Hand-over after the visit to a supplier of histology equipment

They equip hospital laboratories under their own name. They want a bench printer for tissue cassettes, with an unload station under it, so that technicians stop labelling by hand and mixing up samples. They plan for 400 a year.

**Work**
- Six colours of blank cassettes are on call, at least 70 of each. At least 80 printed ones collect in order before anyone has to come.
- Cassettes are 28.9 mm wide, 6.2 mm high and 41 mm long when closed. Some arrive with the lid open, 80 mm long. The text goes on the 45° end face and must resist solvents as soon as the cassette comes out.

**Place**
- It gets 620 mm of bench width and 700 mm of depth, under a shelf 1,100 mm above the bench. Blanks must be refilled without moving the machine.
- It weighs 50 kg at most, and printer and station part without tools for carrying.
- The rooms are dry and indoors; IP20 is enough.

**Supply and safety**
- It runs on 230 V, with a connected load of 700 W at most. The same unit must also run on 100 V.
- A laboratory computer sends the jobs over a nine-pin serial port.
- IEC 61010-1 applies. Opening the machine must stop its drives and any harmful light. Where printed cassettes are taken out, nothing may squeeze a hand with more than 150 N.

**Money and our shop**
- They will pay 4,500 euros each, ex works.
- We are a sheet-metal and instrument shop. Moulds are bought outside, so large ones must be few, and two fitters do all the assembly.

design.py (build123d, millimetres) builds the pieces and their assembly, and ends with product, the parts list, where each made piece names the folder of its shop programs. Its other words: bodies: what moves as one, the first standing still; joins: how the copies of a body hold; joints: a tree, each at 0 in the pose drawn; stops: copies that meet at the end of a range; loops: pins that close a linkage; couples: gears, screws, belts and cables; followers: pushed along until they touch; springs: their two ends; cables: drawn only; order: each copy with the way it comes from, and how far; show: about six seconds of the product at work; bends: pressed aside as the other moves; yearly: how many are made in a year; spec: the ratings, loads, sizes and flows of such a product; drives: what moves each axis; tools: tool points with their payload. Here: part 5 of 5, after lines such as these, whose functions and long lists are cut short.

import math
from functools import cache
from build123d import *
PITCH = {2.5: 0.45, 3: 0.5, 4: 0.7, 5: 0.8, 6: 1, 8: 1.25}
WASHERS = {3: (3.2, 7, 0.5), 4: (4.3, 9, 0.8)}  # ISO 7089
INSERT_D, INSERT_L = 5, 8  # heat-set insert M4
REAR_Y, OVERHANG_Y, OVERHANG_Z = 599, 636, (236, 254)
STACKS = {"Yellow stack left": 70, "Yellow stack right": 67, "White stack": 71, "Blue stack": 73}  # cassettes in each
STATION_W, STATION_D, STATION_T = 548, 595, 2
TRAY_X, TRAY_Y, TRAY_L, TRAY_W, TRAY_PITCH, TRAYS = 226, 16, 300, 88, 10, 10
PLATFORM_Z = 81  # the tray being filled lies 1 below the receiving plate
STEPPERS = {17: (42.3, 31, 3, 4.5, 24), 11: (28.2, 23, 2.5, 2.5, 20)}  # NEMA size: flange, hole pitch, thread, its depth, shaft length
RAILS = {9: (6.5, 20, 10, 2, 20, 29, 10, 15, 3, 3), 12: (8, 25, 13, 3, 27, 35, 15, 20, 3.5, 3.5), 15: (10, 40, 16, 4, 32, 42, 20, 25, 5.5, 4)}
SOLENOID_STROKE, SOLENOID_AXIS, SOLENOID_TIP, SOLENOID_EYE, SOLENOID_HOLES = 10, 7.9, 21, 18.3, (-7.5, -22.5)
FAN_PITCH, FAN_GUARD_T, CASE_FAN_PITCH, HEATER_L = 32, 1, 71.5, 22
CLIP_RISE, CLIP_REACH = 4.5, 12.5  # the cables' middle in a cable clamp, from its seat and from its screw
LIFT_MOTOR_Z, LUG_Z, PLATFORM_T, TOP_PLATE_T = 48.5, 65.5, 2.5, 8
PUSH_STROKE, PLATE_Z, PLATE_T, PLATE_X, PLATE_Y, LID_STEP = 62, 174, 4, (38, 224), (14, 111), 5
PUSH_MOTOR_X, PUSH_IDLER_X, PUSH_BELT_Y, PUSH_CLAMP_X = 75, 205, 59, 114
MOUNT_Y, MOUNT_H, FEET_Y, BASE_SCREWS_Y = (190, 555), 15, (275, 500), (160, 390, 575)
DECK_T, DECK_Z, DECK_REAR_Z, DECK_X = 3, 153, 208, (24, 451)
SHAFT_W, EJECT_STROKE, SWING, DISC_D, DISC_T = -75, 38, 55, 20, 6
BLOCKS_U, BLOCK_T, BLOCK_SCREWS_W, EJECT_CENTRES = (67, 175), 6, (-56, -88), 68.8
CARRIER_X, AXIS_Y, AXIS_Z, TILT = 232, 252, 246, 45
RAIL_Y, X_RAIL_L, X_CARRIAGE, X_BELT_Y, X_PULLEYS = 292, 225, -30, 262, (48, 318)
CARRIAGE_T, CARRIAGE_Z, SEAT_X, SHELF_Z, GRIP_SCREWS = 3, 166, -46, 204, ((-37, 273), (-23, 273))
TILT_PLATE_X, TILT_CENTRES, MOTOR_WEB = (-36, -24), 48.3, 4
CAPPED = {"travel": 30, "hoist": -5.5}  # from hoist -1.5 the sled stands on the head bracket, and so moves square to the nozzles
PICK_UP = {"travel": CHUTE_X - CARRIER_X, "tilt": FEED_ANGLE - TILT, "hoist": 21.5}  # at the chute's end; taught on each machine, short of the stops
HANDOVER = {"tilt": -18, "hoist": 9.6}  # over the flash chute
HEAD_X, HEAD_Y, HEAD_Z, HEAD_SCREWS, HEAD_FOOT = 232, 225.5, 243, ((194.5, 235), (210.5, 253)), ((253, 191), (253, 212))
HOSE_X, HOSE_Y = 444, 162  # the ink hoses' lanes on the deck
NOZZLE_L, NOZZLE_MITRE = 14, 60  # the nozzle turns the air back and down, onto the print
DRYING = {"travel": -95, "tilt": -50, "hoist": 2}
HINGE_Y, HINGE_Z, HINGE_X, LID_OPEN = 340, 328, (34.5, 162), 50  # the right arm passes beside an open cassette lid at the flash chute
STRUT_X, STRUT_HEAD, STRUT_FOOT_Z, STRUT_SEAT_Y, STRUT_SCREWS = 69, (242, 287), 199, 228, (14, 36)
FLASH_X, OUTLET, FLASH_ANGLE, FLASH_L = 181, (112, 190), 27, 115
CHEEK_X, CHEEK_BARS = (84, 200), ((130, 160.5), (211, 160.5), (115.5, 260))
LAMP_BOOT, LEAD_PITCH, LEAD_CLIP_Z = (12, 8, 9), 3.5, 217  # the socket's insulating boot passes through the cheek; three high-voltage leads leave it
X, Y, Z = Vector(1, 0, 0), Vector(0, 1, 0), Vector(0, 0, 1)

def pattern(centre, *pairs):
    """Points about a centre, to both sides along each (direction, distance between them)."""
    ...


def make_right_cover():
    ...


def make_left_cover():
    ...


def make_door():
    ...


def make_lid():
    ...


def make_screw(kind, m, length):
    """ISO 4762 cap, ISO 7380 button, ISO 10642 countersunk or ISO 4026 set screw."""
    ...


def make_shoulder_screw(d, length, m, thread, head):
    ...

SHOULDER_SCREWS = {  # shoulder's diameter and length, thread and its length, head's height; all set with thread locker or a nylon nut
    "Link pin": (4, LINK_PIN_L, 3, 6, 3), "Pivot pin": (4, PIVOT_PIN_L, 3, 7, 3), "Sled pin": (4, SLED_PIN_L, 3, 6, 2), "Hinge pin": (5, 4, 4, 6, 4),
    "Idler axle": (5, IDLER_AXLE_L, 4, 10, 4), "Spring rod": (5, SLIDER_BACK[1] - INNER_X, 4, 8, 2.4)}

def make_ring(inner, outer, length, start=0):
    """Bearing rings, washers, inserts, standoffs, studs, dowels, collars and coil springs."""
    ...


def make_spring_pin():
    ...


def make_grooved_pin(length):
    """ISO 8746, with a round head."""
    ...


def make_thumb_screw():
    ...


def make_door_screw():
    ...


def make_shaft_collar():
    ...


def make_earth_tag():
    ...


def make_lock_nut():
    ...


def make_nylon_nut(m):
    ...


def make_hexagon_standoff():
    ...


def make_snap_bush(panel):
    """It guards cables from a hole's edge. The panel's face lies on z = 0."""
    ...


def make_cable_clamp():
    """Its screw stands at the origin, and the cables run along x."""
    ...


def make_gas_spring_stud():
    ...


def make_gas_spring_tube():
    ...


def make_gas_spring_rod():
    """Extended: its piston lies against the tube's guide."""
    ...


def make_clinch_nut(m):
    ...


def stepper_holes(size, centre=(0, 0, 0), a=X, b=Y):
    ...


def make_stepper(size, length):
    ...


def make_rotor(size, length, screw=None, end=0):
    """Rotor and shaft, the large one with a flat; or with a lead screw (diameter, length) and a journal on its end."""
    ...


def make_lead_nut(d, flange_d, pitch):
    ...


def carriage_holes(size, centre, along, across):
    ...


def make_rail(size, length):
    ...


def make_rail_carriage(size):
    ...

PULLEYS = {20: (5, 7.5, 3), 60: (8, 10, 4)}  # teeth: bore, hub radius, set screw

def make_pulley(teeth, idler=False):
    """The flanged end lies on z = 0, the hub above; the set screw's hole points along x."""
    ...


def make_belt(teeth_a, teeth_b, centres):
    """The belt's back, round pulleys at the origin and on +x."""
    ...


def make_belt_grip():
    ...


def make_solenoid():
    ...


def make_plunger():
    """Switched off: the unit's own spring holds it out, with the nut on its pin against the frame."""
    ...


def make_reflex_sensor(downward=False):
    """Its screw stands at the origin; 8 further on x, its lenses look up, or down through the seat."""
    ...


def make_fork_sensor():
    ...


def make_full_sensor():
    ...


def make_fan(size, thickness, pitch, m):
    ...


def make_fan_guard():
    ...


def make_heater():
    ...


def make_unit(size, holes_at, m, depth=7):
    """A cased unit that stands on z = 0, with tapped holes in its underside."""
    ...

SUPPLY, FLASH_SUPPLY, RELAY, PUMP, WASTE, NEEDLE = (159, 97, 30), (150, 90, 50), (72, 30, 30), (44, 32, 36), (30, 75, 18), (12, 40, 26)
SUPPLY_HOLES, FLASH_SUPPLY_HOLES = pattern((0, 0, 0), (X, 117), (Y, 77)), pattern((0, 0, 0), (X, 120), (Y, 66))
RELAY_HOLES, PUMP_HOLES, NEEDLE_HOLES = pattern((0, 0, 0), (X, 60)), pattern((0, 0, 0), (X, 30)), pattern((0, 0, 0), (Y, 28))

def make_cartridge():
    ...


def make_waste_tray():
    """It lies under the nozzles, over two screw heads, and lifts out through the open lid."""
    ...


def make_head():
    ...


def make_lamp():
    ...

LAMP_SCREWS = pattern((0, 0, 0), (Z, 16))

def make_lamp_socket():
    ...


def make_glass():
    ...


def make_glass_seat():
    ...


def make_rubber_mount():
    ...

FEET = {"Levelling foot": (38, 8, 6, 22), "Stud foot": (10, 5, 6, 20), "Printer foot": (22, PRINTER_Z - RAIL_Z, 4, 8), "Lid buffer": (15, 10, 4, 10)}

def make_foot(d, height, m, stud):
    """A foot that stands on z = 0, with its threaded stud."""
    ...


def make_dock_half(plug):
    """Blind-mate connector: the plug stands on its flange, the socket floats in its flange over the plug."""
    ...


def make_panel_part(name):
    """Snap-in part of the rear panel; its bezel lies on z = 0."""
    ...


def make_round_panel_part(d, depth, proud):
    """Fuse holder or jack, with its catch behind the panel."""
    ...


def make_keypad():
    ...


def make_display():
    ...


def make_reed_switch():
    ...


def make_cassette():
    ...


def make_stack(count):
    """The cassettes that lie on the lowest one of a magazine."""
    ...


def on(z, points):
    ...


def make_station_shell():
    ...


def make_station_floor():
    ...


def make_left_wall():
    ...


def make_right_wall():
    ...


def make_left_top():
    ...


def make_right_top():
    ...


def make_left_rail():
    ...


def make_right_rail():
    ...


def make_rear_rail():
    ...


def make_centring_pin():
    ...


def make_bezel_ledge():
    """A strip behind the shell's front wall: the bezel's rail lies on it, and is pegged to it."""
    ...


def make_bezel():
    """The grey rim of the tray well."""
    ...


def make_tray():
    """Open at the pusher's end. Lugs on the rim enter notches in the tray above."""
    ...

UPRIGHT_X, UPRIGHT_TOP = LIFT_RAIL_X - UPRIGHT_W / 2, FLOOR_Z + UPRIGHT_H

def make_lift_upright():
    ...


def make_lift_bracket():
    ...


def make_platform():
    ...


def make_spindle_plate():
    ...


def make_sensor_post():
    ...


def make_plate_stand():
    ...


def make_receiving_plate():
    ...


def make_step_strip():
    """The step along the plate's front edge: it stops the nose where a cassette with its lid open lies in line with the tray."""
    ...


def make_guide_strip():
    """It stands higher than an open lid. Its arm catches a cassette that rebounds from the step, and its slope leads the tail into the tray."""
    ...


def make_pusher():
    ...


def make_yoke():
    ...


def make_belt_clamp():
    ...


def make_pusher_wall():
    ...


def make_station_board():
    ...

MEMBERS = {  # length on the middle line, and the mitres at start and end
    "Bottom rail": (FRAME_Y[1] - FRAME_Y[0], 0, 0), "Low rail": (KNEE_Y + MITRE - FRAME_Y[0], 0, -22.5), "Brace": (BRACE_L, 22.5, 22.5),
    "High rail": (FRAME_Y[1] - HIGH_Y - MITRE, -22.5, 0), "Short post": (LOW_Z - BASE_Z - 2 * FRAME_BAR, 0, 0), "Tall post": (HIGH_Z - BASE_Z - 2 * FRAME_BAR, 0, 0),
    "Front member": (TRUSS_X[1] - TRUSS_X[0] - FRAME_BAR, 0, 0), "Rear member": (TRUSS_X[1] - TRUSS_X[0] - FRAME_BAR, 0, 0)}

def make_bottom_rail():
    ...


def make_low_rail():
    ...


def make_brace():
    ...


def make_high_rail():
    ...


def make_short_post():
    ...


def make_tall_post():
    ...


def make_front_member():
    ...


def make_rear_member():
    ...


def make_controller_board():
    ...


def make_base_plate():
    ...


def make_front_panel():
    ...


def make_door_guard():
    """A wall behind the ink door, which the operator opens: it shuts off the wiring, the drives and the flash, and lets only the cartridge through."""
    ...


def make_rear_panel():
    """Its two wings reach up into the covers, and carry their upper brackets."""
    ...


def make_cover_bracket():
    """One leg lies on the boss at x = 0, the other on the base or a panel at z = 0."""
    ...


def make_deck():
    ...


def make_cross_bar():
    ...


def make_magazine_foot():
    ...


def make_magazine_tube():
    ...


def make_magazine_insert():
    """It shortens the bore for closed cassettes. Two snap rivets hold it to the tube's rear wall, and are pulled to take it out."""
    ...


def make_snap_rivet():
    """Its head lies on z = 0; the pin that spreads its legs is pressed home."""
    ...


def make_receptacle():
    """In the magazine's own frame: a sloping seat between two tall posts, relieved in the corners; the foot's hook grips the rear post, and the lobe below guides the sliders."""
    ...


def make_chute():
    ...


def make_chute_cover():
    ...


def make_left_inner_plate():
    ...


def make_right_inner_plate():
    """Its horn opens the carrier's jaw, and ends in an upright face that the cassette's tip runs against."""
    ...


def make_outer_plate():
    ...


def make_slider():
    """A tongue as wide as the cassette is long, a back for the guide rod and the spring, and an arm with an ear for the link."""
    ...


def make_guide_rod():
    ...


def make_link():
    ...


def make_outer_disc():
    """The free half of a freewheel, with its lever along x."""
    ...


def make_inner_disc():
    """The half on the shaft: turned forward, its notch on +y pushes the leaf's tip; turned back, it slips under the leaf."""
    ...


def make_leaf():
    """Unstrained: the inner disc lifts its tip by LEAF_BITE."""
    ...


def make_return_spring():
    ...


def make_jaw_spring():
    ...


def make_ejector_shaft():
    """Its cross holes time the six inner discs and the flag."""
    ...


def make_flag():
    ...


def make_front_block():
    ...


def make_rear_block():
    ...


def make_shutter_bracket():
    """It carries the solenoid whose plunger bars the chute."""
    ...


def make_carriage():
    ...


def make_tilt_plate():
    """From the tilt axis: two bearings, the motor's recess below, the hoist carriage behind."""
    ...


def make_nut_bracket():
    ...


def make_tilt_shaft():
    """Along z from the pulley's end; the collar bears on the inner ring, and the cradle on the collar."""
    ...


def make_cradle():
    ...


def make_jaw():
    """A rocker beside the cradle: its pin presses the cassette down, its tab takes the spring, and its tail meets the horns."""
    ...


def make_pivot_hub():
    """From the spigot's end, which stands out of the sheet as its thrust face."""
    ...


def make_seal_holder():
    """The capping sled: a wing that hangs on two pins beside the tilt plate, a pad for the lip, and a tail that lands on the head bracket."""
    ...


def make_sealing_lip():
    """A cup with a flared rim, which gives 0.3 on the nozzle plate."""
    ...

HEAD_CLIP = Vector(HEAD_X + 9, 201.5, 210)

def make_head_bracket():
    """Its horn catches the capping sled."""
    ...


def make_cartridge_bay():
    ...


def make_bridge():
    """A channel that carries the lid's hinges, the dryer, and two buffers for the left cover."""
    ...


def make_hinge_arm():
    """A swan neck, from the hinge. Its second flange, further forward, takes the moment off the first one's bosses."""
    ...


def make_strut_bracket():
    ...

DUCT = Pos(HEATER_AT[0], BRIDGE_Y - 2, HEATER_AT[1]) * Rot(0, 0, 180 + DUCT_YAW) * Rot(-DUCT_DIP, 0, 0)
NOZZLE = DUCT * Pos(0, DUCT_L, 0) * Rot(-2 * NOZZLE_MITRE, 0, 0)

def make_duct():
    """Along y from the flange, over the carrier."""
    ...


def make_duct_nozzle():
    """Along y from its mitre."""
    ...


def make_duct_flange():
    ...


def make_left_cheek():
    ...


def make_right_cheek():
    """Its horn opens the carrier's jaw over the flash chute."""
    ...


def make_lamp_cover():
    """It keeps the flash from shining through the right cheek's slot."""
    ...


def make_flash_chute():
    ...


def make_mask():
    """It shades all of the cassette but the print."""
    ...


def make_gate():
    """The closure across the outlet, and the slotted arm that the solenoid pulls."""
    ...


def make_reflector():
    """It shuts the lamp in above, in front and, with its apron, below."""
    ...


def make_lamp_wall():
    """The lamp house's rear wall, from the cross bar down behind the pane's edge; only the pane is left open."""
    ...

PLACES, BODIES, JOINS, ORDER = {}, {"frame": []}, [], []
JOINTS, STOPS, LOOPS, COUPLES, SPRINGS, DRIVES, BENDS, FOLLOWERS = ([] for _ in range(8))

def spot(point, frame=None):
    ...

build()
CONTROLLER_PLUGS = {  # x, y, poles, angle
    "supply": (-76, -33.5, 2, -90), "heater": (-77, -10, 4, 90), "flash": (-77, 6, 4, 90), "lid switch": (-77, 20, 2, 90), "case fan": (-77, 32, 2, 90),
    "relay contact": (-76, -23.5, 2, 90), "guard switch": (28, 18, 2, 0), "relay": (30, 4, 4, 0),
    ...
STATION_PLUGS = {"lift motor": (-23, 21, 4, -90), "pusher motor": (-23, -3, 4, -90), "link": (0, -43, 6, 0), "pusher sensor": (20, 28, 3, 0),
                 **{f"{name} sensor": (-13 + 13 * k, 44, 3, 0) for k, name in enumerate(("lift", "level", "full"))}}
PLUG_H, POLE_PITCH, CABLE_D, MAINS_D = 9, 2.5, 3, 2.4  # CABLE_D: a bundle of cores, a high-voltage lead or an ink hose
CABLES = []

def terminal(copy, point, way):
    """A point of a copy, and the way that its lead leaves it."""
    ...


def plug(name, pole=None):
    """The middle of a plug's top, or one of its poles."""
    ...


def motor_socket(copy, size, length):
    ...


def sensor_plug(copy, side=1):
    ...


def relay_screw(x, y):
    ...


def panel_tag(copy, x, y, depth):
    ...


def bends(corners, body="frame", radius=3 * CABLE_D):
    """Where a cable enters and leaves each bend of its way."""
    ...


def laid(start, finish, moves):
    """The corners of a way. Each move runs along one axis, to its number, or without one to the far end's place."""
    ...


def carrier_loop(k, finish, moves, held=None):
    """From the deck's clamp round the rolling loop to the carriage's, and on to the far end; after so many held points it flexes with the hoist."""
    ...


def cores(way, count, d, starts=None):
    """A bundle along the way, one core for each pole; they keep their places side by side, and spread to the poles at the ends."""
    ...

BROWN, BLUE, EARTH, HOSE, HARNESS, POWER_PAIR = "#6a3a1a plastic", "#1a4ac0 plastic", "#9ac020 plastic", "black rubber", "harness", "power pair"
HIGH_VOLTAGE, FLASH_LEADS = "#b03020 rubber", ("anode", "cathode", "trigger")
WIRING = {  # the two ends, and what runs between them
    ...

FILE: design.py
    **{name: (plug(name), far_end, HARNESS) for name, far_end in {
        "travel motor": motor_socket("Large motor-1", 17, 40), "ejector motor": motor_socket("Large motor-2", 17, 40),
        "heater": terminal("Air heater-1", (20, 0, 12), X), "dryer fan": terminal("Fan-2", (20, 0, 5), X), "flash fan": terminal("Fan-1", (0, 20, 5), Y),
        "lid switch": terminal("Reed switch-1", (-12, 6, 2), -X), "guard switch": terminal("Reed switch-2", (-12, 6, 2), -X), "relay": relay_screw(28, 0),
        "gate": terminal("Solenoid-1", (-24, 0, 14), Z), "shutter": terminal("Solenoid-2", (-24, 6, 8), Y),
        "pump": terminal("Purge pump-1", (PUMP[0] / 2, 0, 12), X), "head": terminal("Print head-1", (0, -40, 8), -Y), "dock": terminal("Dock socket-1", (0, 0, 8), Z),
        "travel sensor": terminal("Reflex sensor-3", (12, 0, 4), X), "mask sensor": terminal("Window sensor-1", (8, 0, 5), Z), "chute sensor": terminal("Window sensor-2", (8, 0, 5), Z), "zero sensor": sensor_plug("Reflex sensor-6"), "keypad": panel_tag("Keypad-1", 0, 0, 7),
        "serial": panel_tag("Serial socket-1", 0, 0, 12), "alarm": panel_tag("Alarm jack-1", 0, 0, 14), "DIL switch": panel_tag("DIL switch-1", 0, 0, 8),
        "link": panel_tag("Dock plug-1", -10, 0, 4), "lift motor": motor_socket("Lift motor-1", 17, 34), "pusher motor": motor_socket("Small motor-1", 11, 32), "lift sensor": sensor_plug("Reflex sensor-1"),
        "pusher sensor": terminal("Reflex sensor-2", (12, 0, 2.5), X), "case fan": terminal("Case fan-1", (40, -24, 18), X),
        "level sensor": terminal("Fork sensor-1", (0, 8, 3), Y), "full sensor": terminal("Full sensor-1", (0, 7.5, 0), -Z)}.items()},
    "ink to pump": (terminal("Ink coupling-1", (NEEDLE[0] / 2, 0, CLIP_RISE), X), terminal("Purge pump-1", (10, -PUMP[1] / 2, CLIP_RISE), -Y), HOSE),
    "ink to head": (terminal("Purge pump-1", (-10, -PUMP[1] / 2, CLIP_RISE), -Y), terminal("Print head-1", (0, -30, 25), Z), HOSE),
}
ON_CARRIER = {
    "hoist motor": carrier_loop(0, motor_socket("Hoist motor-1", 11, 32), "x273 y308 z y x"),
    "tilt motor": carrier_loop(1, motor_socket("Small motor-2", 11, 32), "x256 y x", 3),
    "tilt sensor": carrier_loop(2, terminal("Reflex sensor-4", (-4, 0, 1.6), -X), "x270 z y x", 5),
    "hoist sensor": carrier_loop(3, sensor_plug("Reflex sensor-5"), "x270 z x y", 5),
}
WAYS = {
    "live to fuse": "y x z", "neutral to fuse": "y531 x y z", "live to switch": "y540 x z y", "neutral to switch": "y537 x252 z x y",
    "switched live": "y513 x186 z147 y x z", "live to relay": "z138 x y z", "live to flash supply": "z144 y x z",
    "supply": "z144 x273 y x z", "relay contact": "z132 x222 y420 x y z", "relay": "y x200 z138 x z", "guard switch": "x376 y184 x119.5 z x y",
    "switched neutral": "y531 x y z", "earth": "y x264 z x", "earth to flash supply": "z x228 y x",
    "earth to rear panel": "z x y", "earth to deck": "y x z", "earth to dock": "z144 x y z", "earth to station": "x y",
    "neutral to power supply": "z144 x237 y x z", "earth to power supply": "z141 x237 y x z",
    "flash": "z132 y495 x228 y z x", "hoist motor": "z129 x y z", "tilt motor": "z129 y x z",
    "tilt sensor": "z y x", "hoist sensor": "z x y", "travel motor": "z141 y x z", "ejector motor": "z141 x327 y387 x300 z165 y429 z y x",
    "heater": "z123 x219 y z159 x z", "dryer fan": "z141 y381 z159 y363 x z y", "flash fan": "z144 x279 y153 x84 y132 x66 z177 x48 y x z", "lid switch": "x234 z96 y153 x63 y135 z192 x z249 y z",
    "gate": "z126 y465 z144 y183 x126 z y x", "shutter": "z141 x297 y381 z222 x y z", "pump": "z126 y459 z144 x y297 z y", "head": "z144 y x318 z195 x258 z x",
    "dock": "y423 x426 y x z", "travel sensor": "z123 x370 y x117 z x", "mask sensor": "z141 x387 y177 x120 z246 y x z", "chute sensor": "z126 x417 y x399 z x",
    "zero sensor": "z135 y384 x303 z159 y x333 z x", "keypad": "z144 x426 y z x", "serial": "z x y", "alarm": "z120 y549 z x y",
    "DIL switch": "z120 y546 z x y", "link": "y261 z y", "lift motor": "z y144 x y", "pusher motor": "z18 x243 y x z",
    "lift sensor": "z21 x396 z y x", "level sensor": "y174 x345 y141 z x y", "full sensor": "y129 x y z", "pusher sensor": "z24 x150 y x z", "case fan": "z132 x225 y549 x205 y z x",
    "ink to pump": f"x{HOSE_X} y{HOSE_Y} x y", "ink to head": f"y{HOSE_Y} x{HEAD_CLIP.X + CLIP_RISE} z177 y{HEAD_CLIP.Y + CLIP_REACH} z x",
    **{f"flash {lead}": f"y{213.5 - LEAD_PITCH * k} x61 z{164 + LEAD_PITCH * k} x y{120 + LEAD_PITCH * k} z{188 + LEAD_PITCH * k} y z" for k, lead in enumerate(FLASH_LEADS)},
}
for name, moves in WAYS.items():
    start, finish, kind = WIRING[name]
    way = bends(laid(start, finish, moves)) + ON_CARRIER.get(name, [])
    if kind == HARNESS:
        poles = (CONTROLLER_PLUGS | STATION_PLUGS)[name][2]
        CABLES += cores(way, poles, 1.2 if poles <= 4 or name in ("dock", "link") else 0.9, [plug(name, pole)[0] for pole in range(poles)])
    elif kind == POWER_PAIR:
        CABLES += cores(way, 2, 1.6)
    else:
        CABLES.append({"d": CABLE_D if kind in (HOSE, HIGH_VOLTAGE) else MAINS_D, "finish": kind, "through": way})


# ---- The pieces
def thread(male, m, start, finish):
    return {"male": male, "d": m, "pitch": PITCH[m], "from": list(start), "to": list(finish)}


def taps(m, points, way, depth):
    return [thread(False, m, p, Vector(p) + way * depth) for p in points]


def bought(name, finish, material, grams, threads=(), **more):
    return {"bought": name, "finish": finish, "material": material, "grams": grams, **({"threads": list(threads)} if threads else {}), **more}


GREY, BLACK, WHITE = "#d6d6d0 paint", "#14141c paint", "#f2f2f0 plastic"
STEEL, STAINLESS, ALLOY, SHEET_ALLOY, ACETAL = "steel DC01", "stainless steel 304", "aluminium 6061-T6", "aluminium 5052-H32", "acetal (POM)"
MADE = {
    ("ABS", GREY): ["Right cover", "Left cover", "Lid"],
    ("ABS", "black plastic"): ["Magazine foot"],
    ("ABS", WHITE): ["Tray"],
    ("PC", "clear"): ["Magazine tube", "Magazine insert"],
    ("ABS", "#a9a7aa plastic"): ["Bezel"],
    ("aluminium 6063-T6", "aluminium"): ["Duct", "Duct nozzle"],
    (STEEL, BLACK): ["Station shell", "Station floor", "Left wall", "Right wall", "Left top", "Right top", "Bezel ledge", "Left rail", "Right rail", "Rear rail", "Outer plate", "Left inner plate", "Right inner plate", "Chute cover"],
    (STEEL, GREY): ["Front panel", "Door"],
    (STEEL, "zinc steel"): ["Base plate", "Rear panel", "Deck", "Cover bracket", "Lift bracket", "Yoke", "Belt clamp", "Shutter bracket", "Carriage", "Nut bracket", "Head bracket", "Cartridge bay", "Bridge", "Mask", "Inner disc", "Flag", "Left cheek", "Right cheek", "Lamp cover", "Lamp wall", "Door guard", "Fan guard"],
    ("structural steel S355", "zinc steel"): ["Platform", "Hinge arm", "Strut bracket"],
    ("mild steel S235", "#b0766a paint"): list(MEMBERS),
    (STAINLESS, "stainless steel"): ["Receiving plate", "Link", "Jaw", "Slider"],
    ("stainless steel 303", "stainless steel"): ["Centring pin", "Tilt shaft", "Ejector shaft", "Guide rod"],
    ("brass C360", "brass"): ["Pivot hub"],
    ("stainless spring steel 301", "stainless steel"): ["Leaf"],
    ("spring steel", "steel"): ["Return spring", "Jaw spring"],
    (ALLOY, "aluminium"): ["Lift upright", "Sensor post", "Plate stand", "Step strip", "Guide strip", "Pusher", "Cross bar", "Front block", "Rear block", "Tilt plate", "Cradle"],
    (ALLOY, "black anodised aluminium"): ["Chute", "Spindle plate", "Seal holder"],
    (ALLOY, "#3c3c3c paint"): ["Flash chute"],
    (SHEET_ALLOY, "aluminium"): ["Pusher wall", "Duct flange"],
    (SHEET_ALLOY, "black anodised aluminium"): ["Gate"],
    ("aluminium 1050-H14", "polished aluminium"): ["Reflector"],
    (ACETAL, "black plastic"): ["Receptacle", "Outer disc"],
    ("rubber FKM", "black rubber"): ["Sealing lip"],
    ("FR4", "green plastic"): ["Controller board", "Station board"],
}
PIECES = {name: {"folder": name.lower().replace(" ", "_"), "material": material, "finish": finish} for (material, finish), names in MADE.items() for name in names}
PIECES["Leaf"]["flexible"] = True

STANDARDS = {"Screw": "ISO4762", "Button screw": "ISO7380", "Countersunk screw": "ISO10642", "Set screw": "ISO4026", "Thin nut": "ISO4035", "Nylon nut": "ISO10511", "Washer": "ISO7089", "Stud": "STUD", "Dowel": "ISO2338", "Clinch nut": "CLINCH", "Standoff": "STANDOFF", "Insert": "INSERT"}
for name in PLACES:
    kind, _, size = name.rpartition(" ")
    if kind in STANDARDS:
        PIECES[name] = {"bought": f"{STANDARDS[kind]} {size}"}
    elif name.startswith("Bearing"):
        PIECES[name] = {"bought": "BEARING " + name.split()[1]}
    elif kind in ("Rail", "Carriage"):
        width, length = map(int, size.split("x"))
        grams = {9: (0.38 * length, 16), 12: (0.65 * length, 34), 15: (1.06 * length, 59)}[width][kind == "Carriage"]
        PIECES[name] = bought(f"profile rail and carriage miniature {width}, standard, {length} long", "ground steel", "bearing steel", round(grams), taps(3, carriage_holes(width, (0, 0, RAILS[width][2]), X, Y), -Z, RAILS[width][9]) if kind == "Carriage" else ())

LIFT_SCREW, HOIST_LEAD_SCREW = (8, UPRIGHT_TOP - LIFT_MOTOR_Z), (5, 56)
for kind, title, size, grams in (("Large", "NEMA stepper motor 17, 42 x 40, D shaft 5, 0.42 N m, 1.7 A", 17, (230, 50)), ("Small", "NEMA stepper motor 11, 28 x 32, round shaft 5, 0.06 N m, 0.7 A", 11, (90, 20)),
                                 ("Lift", "lead screw stepper motor 17 x 34, Tr8 x 2, 0.26 N m, 1.3 A", 17, (190, 85)), ("Hoist", "lead screw stepper motor 11 x 32, Tr5 x 2, 0.06 N m, 0.7 A", 11, (90, 28))):
    PIECES[f"{kind} motor"] = bought(title, "black paint", "laminated steel", grams[0], taps(STEPPERS[size][2], stepper_holes(size), -Z, STEPPERS[size][3]))
    PIECES[f"{kind} rotor"] = bought(title, "ground steel", "stainless steel 303", grams[1])
for kind, (d, length), pitch, grams in (("Lift", LIFT_SCREW, 16, 11), ("Hoist", HOIST_LEAD_SCREW, 14, 8)):
    PIECES[f"{kind} rotor"]["threads"] = [{"male": True, "d": d, "pitch": 2, "from": [0, 0, 3], "to": [0, 0, length]}]
    PIECES[f"{kind} nut"] = bought(PIECES[f"{kind} rotor"]["bought"], "brass", "brass", grams, [{"male": False, "d": d, "pitch": 2, "from": [0, 0, 0], "to": [0, 0, -11]}, *taps(3, pattern((0, 0, 0), (X, pitch)), -Z, 3.5)])
for (teeth, (bore, hub, m)), grams in zip(PULLEYS.items(), (6, 30)):
    PIECES[f"Pulley {teeth}"] = bought(f"timing pulley GT2, {teeth} teeth, 6 mm belt, bore {bore}", "aluminium", "aluminium 6061", grams, [thread(False, m, (bore / 2, 0, 12.5), (hub, 0, 12.5))])
for name, length in (("Ejector", 220), ("Tilt", 180), ("Pusher", 300), ("Travel", 580)):
    PIECES[f"{name} belt"] = bought(f"timing belt round-tooth 2 mm, 6 wide, endless, {length} long", "black rubber", "rubber", round(length / 130, 1), flexible=True)
for name, (d, length, m, tip, head) in SHOULDER_SCREWS.items():
    PIECES[name] = bought(f"shoulder screw {d} x {length:g}, M{m}, head {head:g} high, 12.9", "blackened steel", "alloy steel 42CrMo4", round(0.0062 * d * d * (length + 8), 1), [thread(True, m, (0, 0, -length), (0, 0, -length - tip))])
for (name, (d, height, m, stud)), (finish, material, grams) in zip(FEET.items(), (("steel", "steel", 60), ("steel", "steel", 7), ("black rubber", "rubber", 8), ("black rubber", "rubber", 4))):
    PIECES[name] = bought(f"foot {d} x {height} with stud M{m}", finish, material, grams, [thread(True, m, (0, 0, height), (0, 0, height + stud))])
COLOURS = {"Yellow": "#e8b010 plastic", "White": "#dfe0ea plastic", "Blue": "#20a4cc plastic"}
for colour, finish in COLOURS.items():
    PIECES[f"{colour} cassette"] = bought("tissue cassette", finish, "acetal", 2)
for name, count in STACKS.items():
    PIECES[name] = bought(f"stack of {count - 1} tissue cassettes", COLOURS[name.split()[0]], "acetal", 2 * (count - 1), prop=True)
SOLENOID = "pull solenoid 24 V, 5 W, frame 30 x 16 x 14, stroke 10, with return spring and stop nut"
GAS_SPRING = "gas spring 6/15, stroke 90, length 245, 35 N, ball sockets"
KEYPAD = "membrane keypad 5 V, six keys, two lamps and a two-digit display"
PIECES |= {
    "Idler": bought("toothed idler GT2, 20 teeth, bore 5, with bushes", "aluminium", "aluminium 6061", 6),
    "Belt grip": bought("toothed belt clamp GT2, 6 mm", "aluminium", "aluminium 6061", 8, taps(3, on(CARRIAGE_Z, GRIP_SCREWS), -Z, 8)),
    "Shaft collar": bought("shaft collar 8 x 16 x 5 for a set screw M3", "steel", "steel", 6, [thread(False, 3, (4, 0, 2.5), (8, 0, 2.5))]),
    "Spacer 8x2": bought("spacer sleeve 8.1 x 10 x 2", "steel", "steel", 0.4),
    "Spacer 8x6": bought("spacer sleeve 8.1 x 10 x 6", "steel", "steel", 1.3),
    "Spring pin": bought("slotted spring pin ISO 8752 2.5 x 16, heavy duty, 4.38 kN", "oiled spring steel", "spring steel", 0.4, flexible=True),
    "Grooved pin": bought("grooved pin 2 x 10, round head, steel, ISO 8746", "steel", "steel", 0.3),
    "Leaf pin": bought("grooved pin 2 x 6, round head, steel, ISO 8746", "steel", "steel", 0.2),
    "Thumb screw": bought("knurled thumb screw M4 x 8, low, head 16 x 3.5", "zinc steel", "steel", 6, [thread(True, 4, (0, 0, 0), (0, 0, -8))]),
    "Door screw": bought("slotted flat-head screw M4 x 8, head 18 x 2", GREY, "steel", 4.5, [thread(True, 4, (0, 0, 0), (0, 0, -8))]),
    "Solenoid": bought(SOLENOID, "zinc steel", "zinc steel", 26, taps(3, [(x, 0, 0) for x in SOLENOID_HOLES], Z, 1.2)),
    "Plunger": bought(SOLENOID, "steel", "nickel-plated steel", 6),
    "Gas spring stud": bought(GAS_SPRING, "zinc steel", "zinc steel", 6, [thread(True, 6, (0, 0, 0), (0, 0, -10))]),
    "Gas spring tube": bought(GAS_SPRING, "black paint", "mild steel S235", 66),
    "Gas spring rod": bought(GAS_SPRING, "chrome", "steel C35", 34),
    "Hexagon standoff": bought("male-female hexagon standoff M6 x 15 + 10, 10 across flats, brass", "brass", "brass", 11, [thread(True, 6, (0, 0, -1.5), (0, 0, -10)), *taps(6, [(0, 0, CHEEK_X[0] - STRUT_X)], -Z, 12)]),
    "Deck bush": bought("snap bushing for a 20 mm hole, bore 17, 3 mm panel", "black plastic", "PA6", 1),
    "Wall bush": bought("snap bushing for a 20 mm hole, bore 17, 2 mm panel", "black plastic", "PA6", 1),
    "Snap rivet": bought("removable snap rivet for a 3.5 mm hole, 2.5 mm of panels", "#e4e4dc plastic", "PA6", 0.1),
    "Cable clamp": bought("flat cable clamp 14 x 4.4 for one screw M3", WHITE, "PA6", 1),
    "Reflex sensor": bought("reflex light barrier 5 V with plug, range 1 to 20 mm", "black plastic", "PBT", 1.5),
    "Window sensor": bought("reflex light barrier 5 V with plug, looking through its seat, range 1 to 8 mm", "black plastic", "PBT", 1.5),
    "Fork sensor": bought("fork light barrier 5 V, slot 5, with plug", "black plastic", "PBT", 2),
    "Full sensor": bought("capacitive sensor 18 x 40, 24 V, NPN", "#d8d8d8 plastic", "PBT", 25, [thread(True, 6, (0, 0, 0), (0, 0, -8))]),
    "Reed switch": bought("reed interlock switch 24 V 0.5 A", "black plastic", "PA6", 3),
    "Safety relay": bought("safety relay with force-guided contacts, IEC 61810-3, two make and one break, 250 V 8 A, coil 24 V 0.5 W, on a socket with screw terminals", "#d8b020 plastic", "PBT", 70, taps(3, RELAY_HOLES, Z, 7)),
    "Magnet": {"bought": "MAGNET 10x3"},

    "Rubber mount": bought("rubber buffer 15 x 15, M4 stud and M4 thread", "black rubber", "rubber NR with steel ends", 9, [thread(True, 4, (0, 0, 0), (0, 0, -10)), *taps(4, [(0, 0, MOUNT_H)], -Z, 4)]),
    "Fan": bought("fan 40 x 10, 24 V 1.2 W", "black plastic", "PBT", 15),
    "Case fan": bought("fan 80 x 25, 24 V 2 W", "black plastic", "PBT", 80),
    "Air heater": bought("PTC air heater 24 V 50 W with thermostat, thermal fuse and air thermistor", "aluminium", "aluminium in PPS", 55),
    "Power supply": bought("enclosed power supply 100-240 V to 24 V, 150 W", "aluminium", "aluminium", 480, taps(3, SUPPLY_HOLES, Z, 2)),
    "Flash supply": bought("xenon flash supply 100-240 V, 150 J a flash, 40 W mean, with capacitor, trigger, bleed resistor and thermal cut-out", "aluminium", "aluminium", 1100, taps(4, FLASH_SUPPLY_HOLES, Z, 7)),
    "Flash tube": bought("U-shaped xenon flash tube 8 x 110", "clear", "quartz glass", 12),
    "Lamp socket": bought("flash tube socket 10 kV, with terminals for anode, cathode and trigger in an insulating boot", WHITE, "PTFE", 25, taps(3, LAMP_SCREWS, X, 7)),
    "Shielding glass": bought("quartz pane 120 x 34 x 2", "clear", "glass", 18),
    "Glass seat": bought("silicone edge grommet for a 2 mm pane", "black rubber", "silicone", 1),
    "Print head": bought("piezo inkjet head 24 V, 128 nozzles, with driver", "black plastic", "PPS", 16, taps(3, [(6, y - HEAD_Y, z - HEAD_Z) for y, z in HEAD_SCREWS], -X, 7)),
    "Ink cartridge": bought("ink cartridge 280 ml", "#3a3a3a plastic", "PP", 340),
    "Ink coupling": bought("septum needle coupling for an ink cartridge", WHITE, "PP", 12, taps(3, NEEDLE_HOLES, Z, 7)),
    "Purge pump": bought("peristaltic pump 24 V 3 W, with rollers that lift off the hose at rest", "#3050a0 plastic", "PA6", 90, taps(3, PUMP_HOLES, Z, 7)),
    "Waste collector": bought("waste ink tray with felt pad", WHITE, "PP", 20),
    "Dock plug": bought("blind-mate plug, 12 poles and leading earth, 5 A", "black plastic", "PBT", 14),
    "Dock socket": bought("floating blind-mate socket, 12 poles and leading earth, 5 A", "black plastic", "PBT", 16),
    "Earth tag": bought("double solder tag M4 for the earth wires", "brass", "tinned copper", 1),
    "Mains inlet": bought("IEC 60320 C14 inlet, snap-in, 250 V 10 A", "black plastic", "PA6", 10),
    "Mains switch": bought("rocker switch, two poles, snap-in, 250 V 16 A", "black plastic", "PA6", 12),
    "Serial socket": bought("D-sub socket, nine poles, snap-in", "steel", "steel", 8),
    "DIL switch": bought("DIL switch, six poles, in a snap-in frame", WHITE, "PA6", 3),
    "Fuse holder": bought("snap-in fuse holder 5 x 20 with fuse T5 A 250 V", "black plastic", "PA6", 8),
    "Alarm jack": bought("snap-in jack socket 3.5", "steel", "PA6", 3),
    "Keypad": bought(KEYPAD, "#c4c6c2 plastic", "PET", 14),
    "Display": bought(KEYPAD, "#0c5a3c plastic", "PET", 1),
}


def copies(name, shape):
    return [place * shape for place in PLACES[name]]


if __name__ == "__main__":
    assembly = Compound(children=[
        *copies("Station shell", make_station_shell()),  # Station shell
        *copies("Station floor", make_station_floor()),  # Station floor
        *copies("Left wall", make_left_wall()),  # Left wall
        *copies("Right wall", make_right_wall()),  # Right wall
        *copies("Left top", make_left_top()),  # Left top
        *copies("Right top", make_right_top()),  # Right top
        *copies("Bezel ledge", make_bezel_ledge()),  # Bezel ledge
        *copies("Left rail", make_left_rail()),  # Left rail
        *copies("Right rail", make_right_rail()),  # Right rail
        *copies("Rear rail", make_rear_rail()),  # Rear rail
        *copies("Centring pin", make_centring_pin()),  # Centring pin
        *copies("Station board", make_station_board()),  # Station board
        *copies("Lift upright", make_lift_upright()),  # Lift upright
        *copies("Lift bracket", make_lift_bracket()),  # Lift bracket
        *copies("Platform", make_platform()),  # Platform
        *copies("Spindle plate", make_spindle_plate()),  # Spindle plate
        *copies("Sensor post", make_sensor_post()),  # Sensor post
        *copies("Receiving plate", make_receiving_plate()),  # Receiving plate
        *copies("Yoke", make_yoke()),  # Yoke
        *copies("Pusher", make_pusher()),  # Pusher
        *copies("Plate stand", make_plate_stand()),  # Plate stand
        *copies("Step strip", make_step_strip()),  # Step strip
        *copies("Guide strip", make_guide_strip()),  # Guide strip
        *copies("Pusher wall", make_pusher_wall()),  # Pusher wall
        *copies("Belt clamp", make_belt_clamp()),  # Belt clamp
        *copies("Bezel", make_bezel()),  # Bezel
        *copies("Tray", make_tray()),  # Tray
        *copies("Bottom rail", make_bottom_rail()),  # Bottom rail
        *copies("Short post", make_short_post()),  # Short post
        *copies("Tall post", make_tall_post()),  # Tall post
        *copies("Low rail", make_low_rail()),  # Low rail
        *copies("Brace", make_brace()),  # Brace
        *copies("High rail", make_high_rail()),  # High rail
        *copies("Front member", make_front_member()),  # Front member
        *copies("Rear member", make_rear_member()),  # Rear member
        *copies("Base plate", make_base_plate()),  # Base plate
        *copies("Controller board", make_controller_board()),  # Controller board
        *copies("Deck", make_deck()),  # Deck
        *copies("Carriage", make_carriage()),  # Carriage
        *copies("Tilt plate", make_tilt_plate()),  # Tilt plate
        *copies("Seal holder", make_seal_holder()),  # Seal holder
        *copies("Sealing lip", make_sealing_lip()),  # Sealing lip
        *copies("Cradle", make_cradle()),  # Cradle
        *copies("Tilt shaft", make_tilt_shaft()),  # Tilt shaft
        *copies("Jaw spring", make_jaw_spring()),  # Jaw spring
        *copies("Jaw", make_jaw()),  # Jaw
        *copies("Pivot hub", make_pivot_hub()),  # Pivot hub
        *copies("Nut bracket", make_nut_bracket()),  # Nut bracket
        *copies("Left cheek", make_left_cheek()),  # Left cheek
        *copies("Cross bar", make_cross_bar()),  # Cross bar
        *copies("Fan guard", make_fan_guard()),  # Fan guard
        *copies("Flash chute", make_flash_chute()),  # Flash chute
        *copies("Mask", make_mask()),  # Mask
        *copies("Gate", make_gate()),  # Gate
        *copies("Right cheek", make_right_cheek()),  # Right cheek
        *copies("Lamp cover", make_lamp_cover()),  # Lamp cover
        *copies("Reflector", make_reflector()),  # Reflector
        *copies("Lamp wall", make_lamp_wall()),  # Lamp wall
        *copies("Head bracket", make_head_bracket()),  # Head bracket
        *copies("Cartridge bay", make_cartridge_bay()),  # Cartridge bay
        *copies("Bridge", make_bridge()),  # Bridge
        *copies("Duct flange", make_duct_flange()),  # Duct flange
        *copies("Duct", make_duct()),  # Duct
        *copies("Duct nozzle", make_duct_nozzle()),  # Duct nozzle
        *copies("Chute", make_chute()),  # Chute
        *copies("Left inner plate", make_left_inner_plate()),  # Left inner plate
        *copies("Chute cover", make_chute_cover()),  # Chute cover
        *copies("Right inner plate", make_right_inner_plate()),  # Right inner plate
        *copies("Shutter bracket", make_shutter_bracket()),  # Shutter bracket
        *copies("Receptacle", make_receptacle()),  # Receptacle
        *copies("Outer plate", make_outer_plate()),  # Outer plate
        *copies("Ejector shaft", make_ejector_shaft()),  # Ejector shaft
        *copies("Front block", make_front_block()),  # Front block
        *copies("Flag", make_flag()),  # Flag
        *copies("Outer disc", make_outer_disc()),  # Outer disc
        *copies("Leaf", make_leaf()),  # Leaf
        *copies("Inner disc", make_inner_disc()),  # Inner disc
        *copies("Rear block", make_rear_block()),  # Rear block
        *copies("Return spring", make_return_spring()),  # Return spring
        *copies("Slider", make_slider()),  # Slider
        *copies("Guide rod", make_guide_rod()),  # Guide rod
        *copies("Link", make_link()),  # Link
        *copies("Front panel", make_front_panel()),  # Front panel
        *copies("Door guard", make_door_guard()),  # Door guard
        *copies("Rear panel", make_rear_panel()),  # Rear panel
        *copies("Strut bracket", make_strut_bracket()),  # Strut bracket
        *copies("Lid", make_lid()),  # Lid
        *copies("Hinge arm", make_hinge_arm()),  # Hinge arm
        *copies("Left cover", make_left_cover()),  # Left cover
        *copies("Cover bracket", make_cover_bracket()),  # Cover bracket
        *copies("Right cover", make_right_cover()),  # Right cover
        *copies("Door", make_door()),  # Door
        *copies("Magazine foot", make_magazine_foot()),  # Magazine foot
        *copies("Magazine tube", make_magazine_tube()),  # Magazine tube
        *copies("Magazine insert", make_magazine_insert()),  # Magazine insert
        *copies("Air heater", make_heater()),  # Air heater
        *copies("Alarm jack", make_round_panel_part(6.2, 14, 2.5)),  # Alarm jack
        *copies("Bearing 685 inner", make_ring(5, 6.9, 5)),  # Bearing 685 inner
        *copies("Bearing 685 outer", make_ring(7, 11, 5)),  # Bearing 685 outer
        *copies("Bearing 688 inner", make_ring(8, 10.6, 5)),  # Bearing 688 inner
        *copies("Bearing 688 outer", make_ring(10.7, 16, 5)),  # Bearing 688 outer
        *copies("Belt grip", make_belt_grip()),  # Belt grip
        *copies("Blue cassette", make_cassette()),  # Blue cassette
        *copies("Blue stack", make_stack(STACKS["Blue stack"])),  # Blue stack
        *copies("Button screw M2.5x5", make_screw("button", 2.5, 5)),  # Button screw M2.5x5
        *copies("Button screw M2.5x6", make_screw("button", 2.5, 6)),  # Button screw M2.5x6
        *copies("Button screw M3x10", make_screw("button", 3, 10)),  # Button screw M3x10
        *copies("Button screw M3x5", make_screw("button", 3, 5)),  # Button screw M3x5
        *copies("Button screw M3x6", make_screw("button", 3, 6)),  # Button screw M3x6
        *copies("Button screw M3x8", make_screw("button", 3, 8)),  # Button screw M3x8
        *copies("Button screw M4x10", make_screw("button", 4, 10)),  # Button screw M4x10
        *copies("Button screw M4x12", make_screw("button", 4, 12)),  # Button screw M4x12
        *copies("Button screw M4x16", make_screw("button", 4, 16)),  # Button screw M4x16
        *copies("Button screw M4x6", make_screw("button", 4, 6)),  # Button screw M4x6
        *copies("Button screw M4x8", make_screw("button", 4, 8)),  # Button screw M4x8
        *copies("Cable clamp", make_cable_clamp()),  # Cable clamp
        *copies("Carriage 12x225", make_rail_carriage(12)),  # Carriage 12x225
        *copies("Carriage 15x150", make_rail_carriage(15)),  # Carriage 15x150
        *copies("Carriage 9x115", make_rail_carriage(9)),  # Carriage 9x115
        *copies("Carriage 9x75", make_rail_carriage(9)),  # Carriage 9x75
        *copies("Case fan", make_fan(80, 25, CASE_FAN_PITCH, 4)),  # Case fan
        *copies("Clinch nut M3", make_clinch_nut(3)),  # Clinch nut M3
        *copies("Clinch nut M4", make_clinch_nut(4)),  # Clinch nut M4
        *copies("Clinch nut M6", make_clinch_nut(6)),  # Clinch nut M6
        *copies("Countersunk screw M4x12", make_screw("countersunk", 4, 12)),  # Countersunk screw M4x12
        *copies("DIL switch", make_panel_part("DIL switch")),  # DIL switch
        *copies("Deck bush", make_snap_bush(DECK_T)),  # Deck bush
        *copies("Display", make_display()),  # Display
        *copies("Dock plug", make_dock_half(plug=True)),  # Dock plug
        *copies("Dock socket", make_dock_half(plug=False)),  # Dock socket
        *copies("Door screw", make_door_screw()),  # Door screw
        *copies("Dowel 3x12", make_ring(0, 3, 12)),  # Dowel 3x12
        *copies("Earth tag", make_earth_tag()),  # Earth tag
        *copies("Ejector belt", make_belt(60, 20, EJECT_CENTRES)),  # Ejector belt
        *copies("Fan", make_fan(40, 10, FAN_PITCH, 3)),  # Fan
        *copies("Flash supply", make_unit(FLASH_SUPPLY, FLASH_SUPPLY_HOLES, 4)),  # Flash supply
        *copies("Flash tube", make_lamp()),  # Flash tube
        *copies("Fork sensor", make_fork_sensor()),  # Fork sensor
        *copies("Full sensor", make_full_sensor()),  # Full sensor
        *copies("Fuse holder", make_round_panel_part(12.5, 32, 7)),  # Fuse holder
        *copies("Gas spring rod", make_gas_spring_rod()),  # Gas spring rod
        *copies("Gas spring stud", make_gas_spring_stud()),  # Gas spring stud
        *copies("Gas spring tube", make_gas_spring_tube()),  # Gas spring tube
        *copies("Glass seat", make_glass_seat()),  # Glass seat
        *copies("Grooved pin", make_grooved_pin(10)),  # Grooved pin
        *copies("Hexagon standoff", make_hexagon_standoff()),  # Hexagon standoff
        *copies("Hinge pin", make_shoulder_screw(*SHOULDER_SCREWS["Hinge pin"])),  # Hinge pin
        *copies("Hoist motor", make_stepper(11, 32)),  # Hoist motor
        *copies("Hoist nut", make_lead_nut(5, 19, 14)),  # Hoist nut
        *copies("Hoist rotor", make_rotor(11, 32, HOIST_LEAD_SCREW)),  # Hoist rotor
        *copies("Idler", make_pulley(20, idler=True)),  # Idler
        *copies("Idler axle", make_shoulder_screw(*SHOULDER_SCREWS["Idler axle"])),  # Idler axle
        *copies("Ink cartridge", make_cartridge()),  # Ink cartridge
        *copies("Ink coupling", make_unit(NEEDLE, NEEDLE_HOLES, 3)),  # Ink coupling
        *copies("Insert M3x6", make_ring(3, 4, 6, -6)),  # Insert M3x6
        *copies("Insert M4x8", make_ring(4, INSERT_D, INSERT_L, -INSERT_L)),  # Insert M4x8
        *copies("Keypad", make_keypad()),  # Keypad
        *copies("Lamp socket", make_lamp_socket()),  # Lamp socket
        *copies("Large motor", make_stepper(17, 40)),  # Large motor
        *copies("Large rotor", make_rotor(17, 40)),  # Large rotor
        *copies("Leaf pin", make_grooved_pin(6)),  # Leaf pin
        *copies("Levelling foot", make_foot(*FEET["Levelling foot"])),  # Levelling foot
        *copies("Lid buffer", make_foot(*FEET["Lid buffer"])),  # Lid buffer
        *copies("Lift motor", make_stepper(17, 34)),  # Lift motor
        *copies("Lift nut", make_lead_nut(8, 22, 16)),  # Lift nut
        *copies("Lift rotor", make_rotor(17, 34, LIFT_SCREW, 7.5)),  # Lift rotor
        *copies("Link pin", make_shoulder_screw(*SHOULDER_SCREWS["Link pin"])),  # Link pin
        *copies("Magnet", make_ring(0, 10, 3)),  # Magnet
        *copies("Mains inlet", make_panel_part("Mains inlet")),  # Mains inlet
        *copies("Mains switch", make_panel_part("Mains switch")),  # Mains switch
        *copies("Nylon nut M4", make_nylon_nut(4)),  # Nylon nut M4
        *copies("Nylon nut M6", make_nylon_nut(6)),  # Nylon nut M6
        *copies("Pivot pin", make_shoulder_screw(*SHOULDER_SCREWS["Pivot pin"])),  # Pivot pin
        *copies("Plunger", make_plunger()),  # Plunger
        *copies("Power supply", make_unit(SUPPLY, SUPPLY_HOLES, 3, 3)),  # Power supply
        *copies("Print head", make_head()),  # Print head
        *copies("Printer foot", make_foot(*FEET["Printer foot"])),  # Printer foot
        *copies("Pulley 20", make_pulley(20)),  # Pulley 20
        *copies("Pulley 60", make_pulley(60)),  # Pulley 60
        *copies("Purge pump", make_unit(PUMP, PUMP_HOLES, 3)),  # Purge pump
        *copies("Pusher belt", make_belt(20, 20, PUSH_IDLER_X - PUSH_MOTOR_X)),  # Pusher belt
        *copies("Rail 12x225", make_rail(12, 225)),  # Rail 12x225
        *copies("Rail 15x150", make_rail(15, 150)),  # Rail 15x150
        *copies("Rail 9x115", make_rail(9, 115)),  # Rail 9x115
        *copies("Rail 9x75", make_rail(9, 75)),  # Rail 9x75
        *copies("Reed switch", make_reed_switch()),  # Reed switch
        *copies("Reflex sensor", make_reflex_sensor()),  # Reflex sensor
        *copies("Rubber mount", make_rubber_mount()),  # Rubber mount
        *copies("Safety relay", make_unit(RELAY, RELAY_HOLES, 3)),  # Safety relay
        *copies("Screw M3x12", make_screw("cap", 3, 12)),  # Screw M3x12
        *copies("Screw M3x16", make_screw("cap", 3, 16)),  # Screw M3x16
        *copies("Screw M3x18", make_screw("cap", 3, 18)),  # Screw M3x18
        *copies("Screw M3x35", make_screw("cap", 3, 35)),  # Screw M3x35
        *copies("Screw M3x4", make_screw("cap", 3, 4)),  # Screw M3x4
        *copies("Screw M3x6", make_screw("cap", 3, 6)),  # Screw M3x6
        *copies("Screw M3x8", make_screw("cap", 3, 8)),  # Screw M3x8
        *copies("Screw M4x35", make_screw("cap", 4, 35)),  # Screw M4x35
        *copies("Screw M4x50", make_screw("cap", 4, 50)),  # Screw M4x50
        *copies("Screw M4x6", make_screw("cap", 4, 6)),  # Screw M4x6
        *copies("Screw M5x10", make_screw("cap", 5, 10)),  # Screw M5x10
        *copies("Screw M5x8", make_screw("cap", 5, 8)),  # Screw M5x8
        *copies("Serial socket", make_panel_part("Serial socket")),  # Serial socket
        *copies("Set screw M3x5", make_screw("set", 3, 5)),  # Set screw M3x5
        *copies("Set screw M4x5", make_screw("set", 4, 5)),  # Set screw M4x5
        *copies("Shaft collar", make_shaft_collar()),  # Shaft collar
        *copies("Shielding glass", make_glass()),  # Shielding glass
        *copies("Sled pin", make_shoulder_screw(*SHOULDER_SCREWS["Sled pin"])),  # Sled pin
        *copies("Small motor", make_stepper(11, 32)),  # Small motor
        *copies("Small rotor", make_rotor(11, 32)),  # Small rotor
        *copies("Snap rivet", make_snap_rivet()),  # Snap rivet
        *copies("Solenoid", make_solenoid()),  # Solenoid
        *copies("Spacer 8x2", make_ring(8.1, 10, 2)),  # Spacer 8x2
        *copies("Spacer 8x6", make_ring(8.1, 10, 6)),  # Spacer 8x6
        *copies("Spring pin", make_spring_pin()),  # Spring pin
        *copies("Spring rod", make_shoulder_screw(*SHOULDER_SCREWS["Spring rod"])),  # Spring rod
        *copies("Standoff M3x10", make_ring(3, 4.2, 10)),  # Standoff M3x10
        *copies("Standoff M3x20", make_ring(3, 4.2, 20)),  # Standoff M3x20
        *copies("Stud M4x10", make_ring(0, 4, 10)),  # Stud M4x10
        *copies("Stud foot", make_foot(*FEET["Stud foot"])),  # Stud foot
        *copies("Thin nut M6", make_lock_nut()),  # Thin nut M6
        *copies("Thumb screw", make_thumb_screw()),  # Thumb screw
        *copies("Tilt belt", make_belt(60, 20, TILT_CENTRES)),  # Tilt belt
        *copies("Travel belt", make_belt(20, 20, X_PULLEYS[1] - X_PULLEYS[0])),  # Travel belt
        *copies("Wall bush", make_snap_bush(STATION_T)),  # Wall bush
        *copies("Washer M3", make_ring(*WASHERS[3])),  # Washer M3
        *copies("Washer M4", make_ring(*WASHERS[4])),  # Washer M4
        *copies("Waste collector", make_waste_tray()),  # Waste collector
        *copies("White cassette", make_cassette()),  # White cassette
        *copies("White stack", make_stack(STACKS["White stack"])),  # White stack
        *copies("Window sensor", make_reflex_sensor(downward=True)),  # Window sensor
        *copies("Yellow cassette", make_cassette()),  # Yellow cassette
        *copies("Yellow stack left", make_stack(STACKS["Yellow stack left"])),  # Yellow stack left
        *copies("Yellow stack right", make_stack(STACKS["Yellow stack right"])),  # Yellow stack right
    ])

product = {
    "name": "Cassette printer on its unload station",
    "yearly": 400,
    "pieces": PIECES,
    "bodies": BODIES,
    "joins": JOINS,
    "joints": JOINTS,
    "stops": STOPS,
    "loops": LOOPS,
    "couples": COUPLES,
    "springs": SPRINGS,
    "bends": BENDS,
    "followers": FOLLOWERS,
    "drives": DRIVES,
    "tools": [{"on": "Cradle-1", "at": [CARRIER_X, AXIS_Y - 24, AXIS_Z - 10], "payload_kg": 0.003}, {"on": "Platform-1", "at": [TRAY_X + TRAY_L / 2, TRAY_Y + TRAY_W / 2, PLATFORM_Z], "payload_kg": 0.3}],
    "cables": CABLES,
    "order": ORDER,
    "show": [
        {"move": {"lid": LID_OPEN, "ejector": 30, "travel": FLASH_X - CARRIER_X}, "seconds": 0.7},
        {"move": {"tilt": PICK_UP["tilt"], "travel": PICK_UP["travel"], "lever 2": SWING, "ejector": 30 + SWING}, "seconds": 0.6},
        {"move": {"hoist": PICK_UP["hoist"], "lever 2": 0, "ejector": 30}, "seconds": 0.6},
        {"move": {"shutter": SOLENOID_STROKE}, "seconds": 0.2},
        {"move": {"hoist": 0, "shutter": 0}, "seconds": 0.6},
        {"move": {"tilt": 0, "travel": 20}, "seconds": 0.3},
        {"move": {"travel": FLASH_X - CARRIER_X}, "seconds": 0.6},
        {"move": DRYING, "seconds": 0.4},
        {"move": {"travel": FLASH_X - CARRIER_X, "tilt": HANDOVER["tilt"], "hoist": 0}, "seconds": 0.4},
        {"move": HANDOVER, "seconds": 0.3},
        {"move": {"gate plunger": SOLENOID_STROKE, "hoist": 0, "tilt": 0}, "seconds": 0.3},
        {"move": {"pusher": PUSH_STROKE, "gate plunger": 0, "travel": CAPPED["travel"]}, "seconds": 0.6},
        {"move": {"pusher": 0, "lid": 0, **CAPPED}, "seconds": 0.6},
        {"move": {"lift": 50}, "seconds": 0.8},
    ],
    "spec": {"grams": 42000, "size": [STATION_W, OVERHANG_Y, 955], "volts": 230, "watts": 700, "ip": 20, "hot": {"Air heater-1": 70},
             "flows": [{"of": "air", "bar": 0.001, "in": spot((0, 4, 0), DUCT), "out": spot((0, NOZZLE_L - 2, 0), NOZZLE), "bore": 8}]},
}
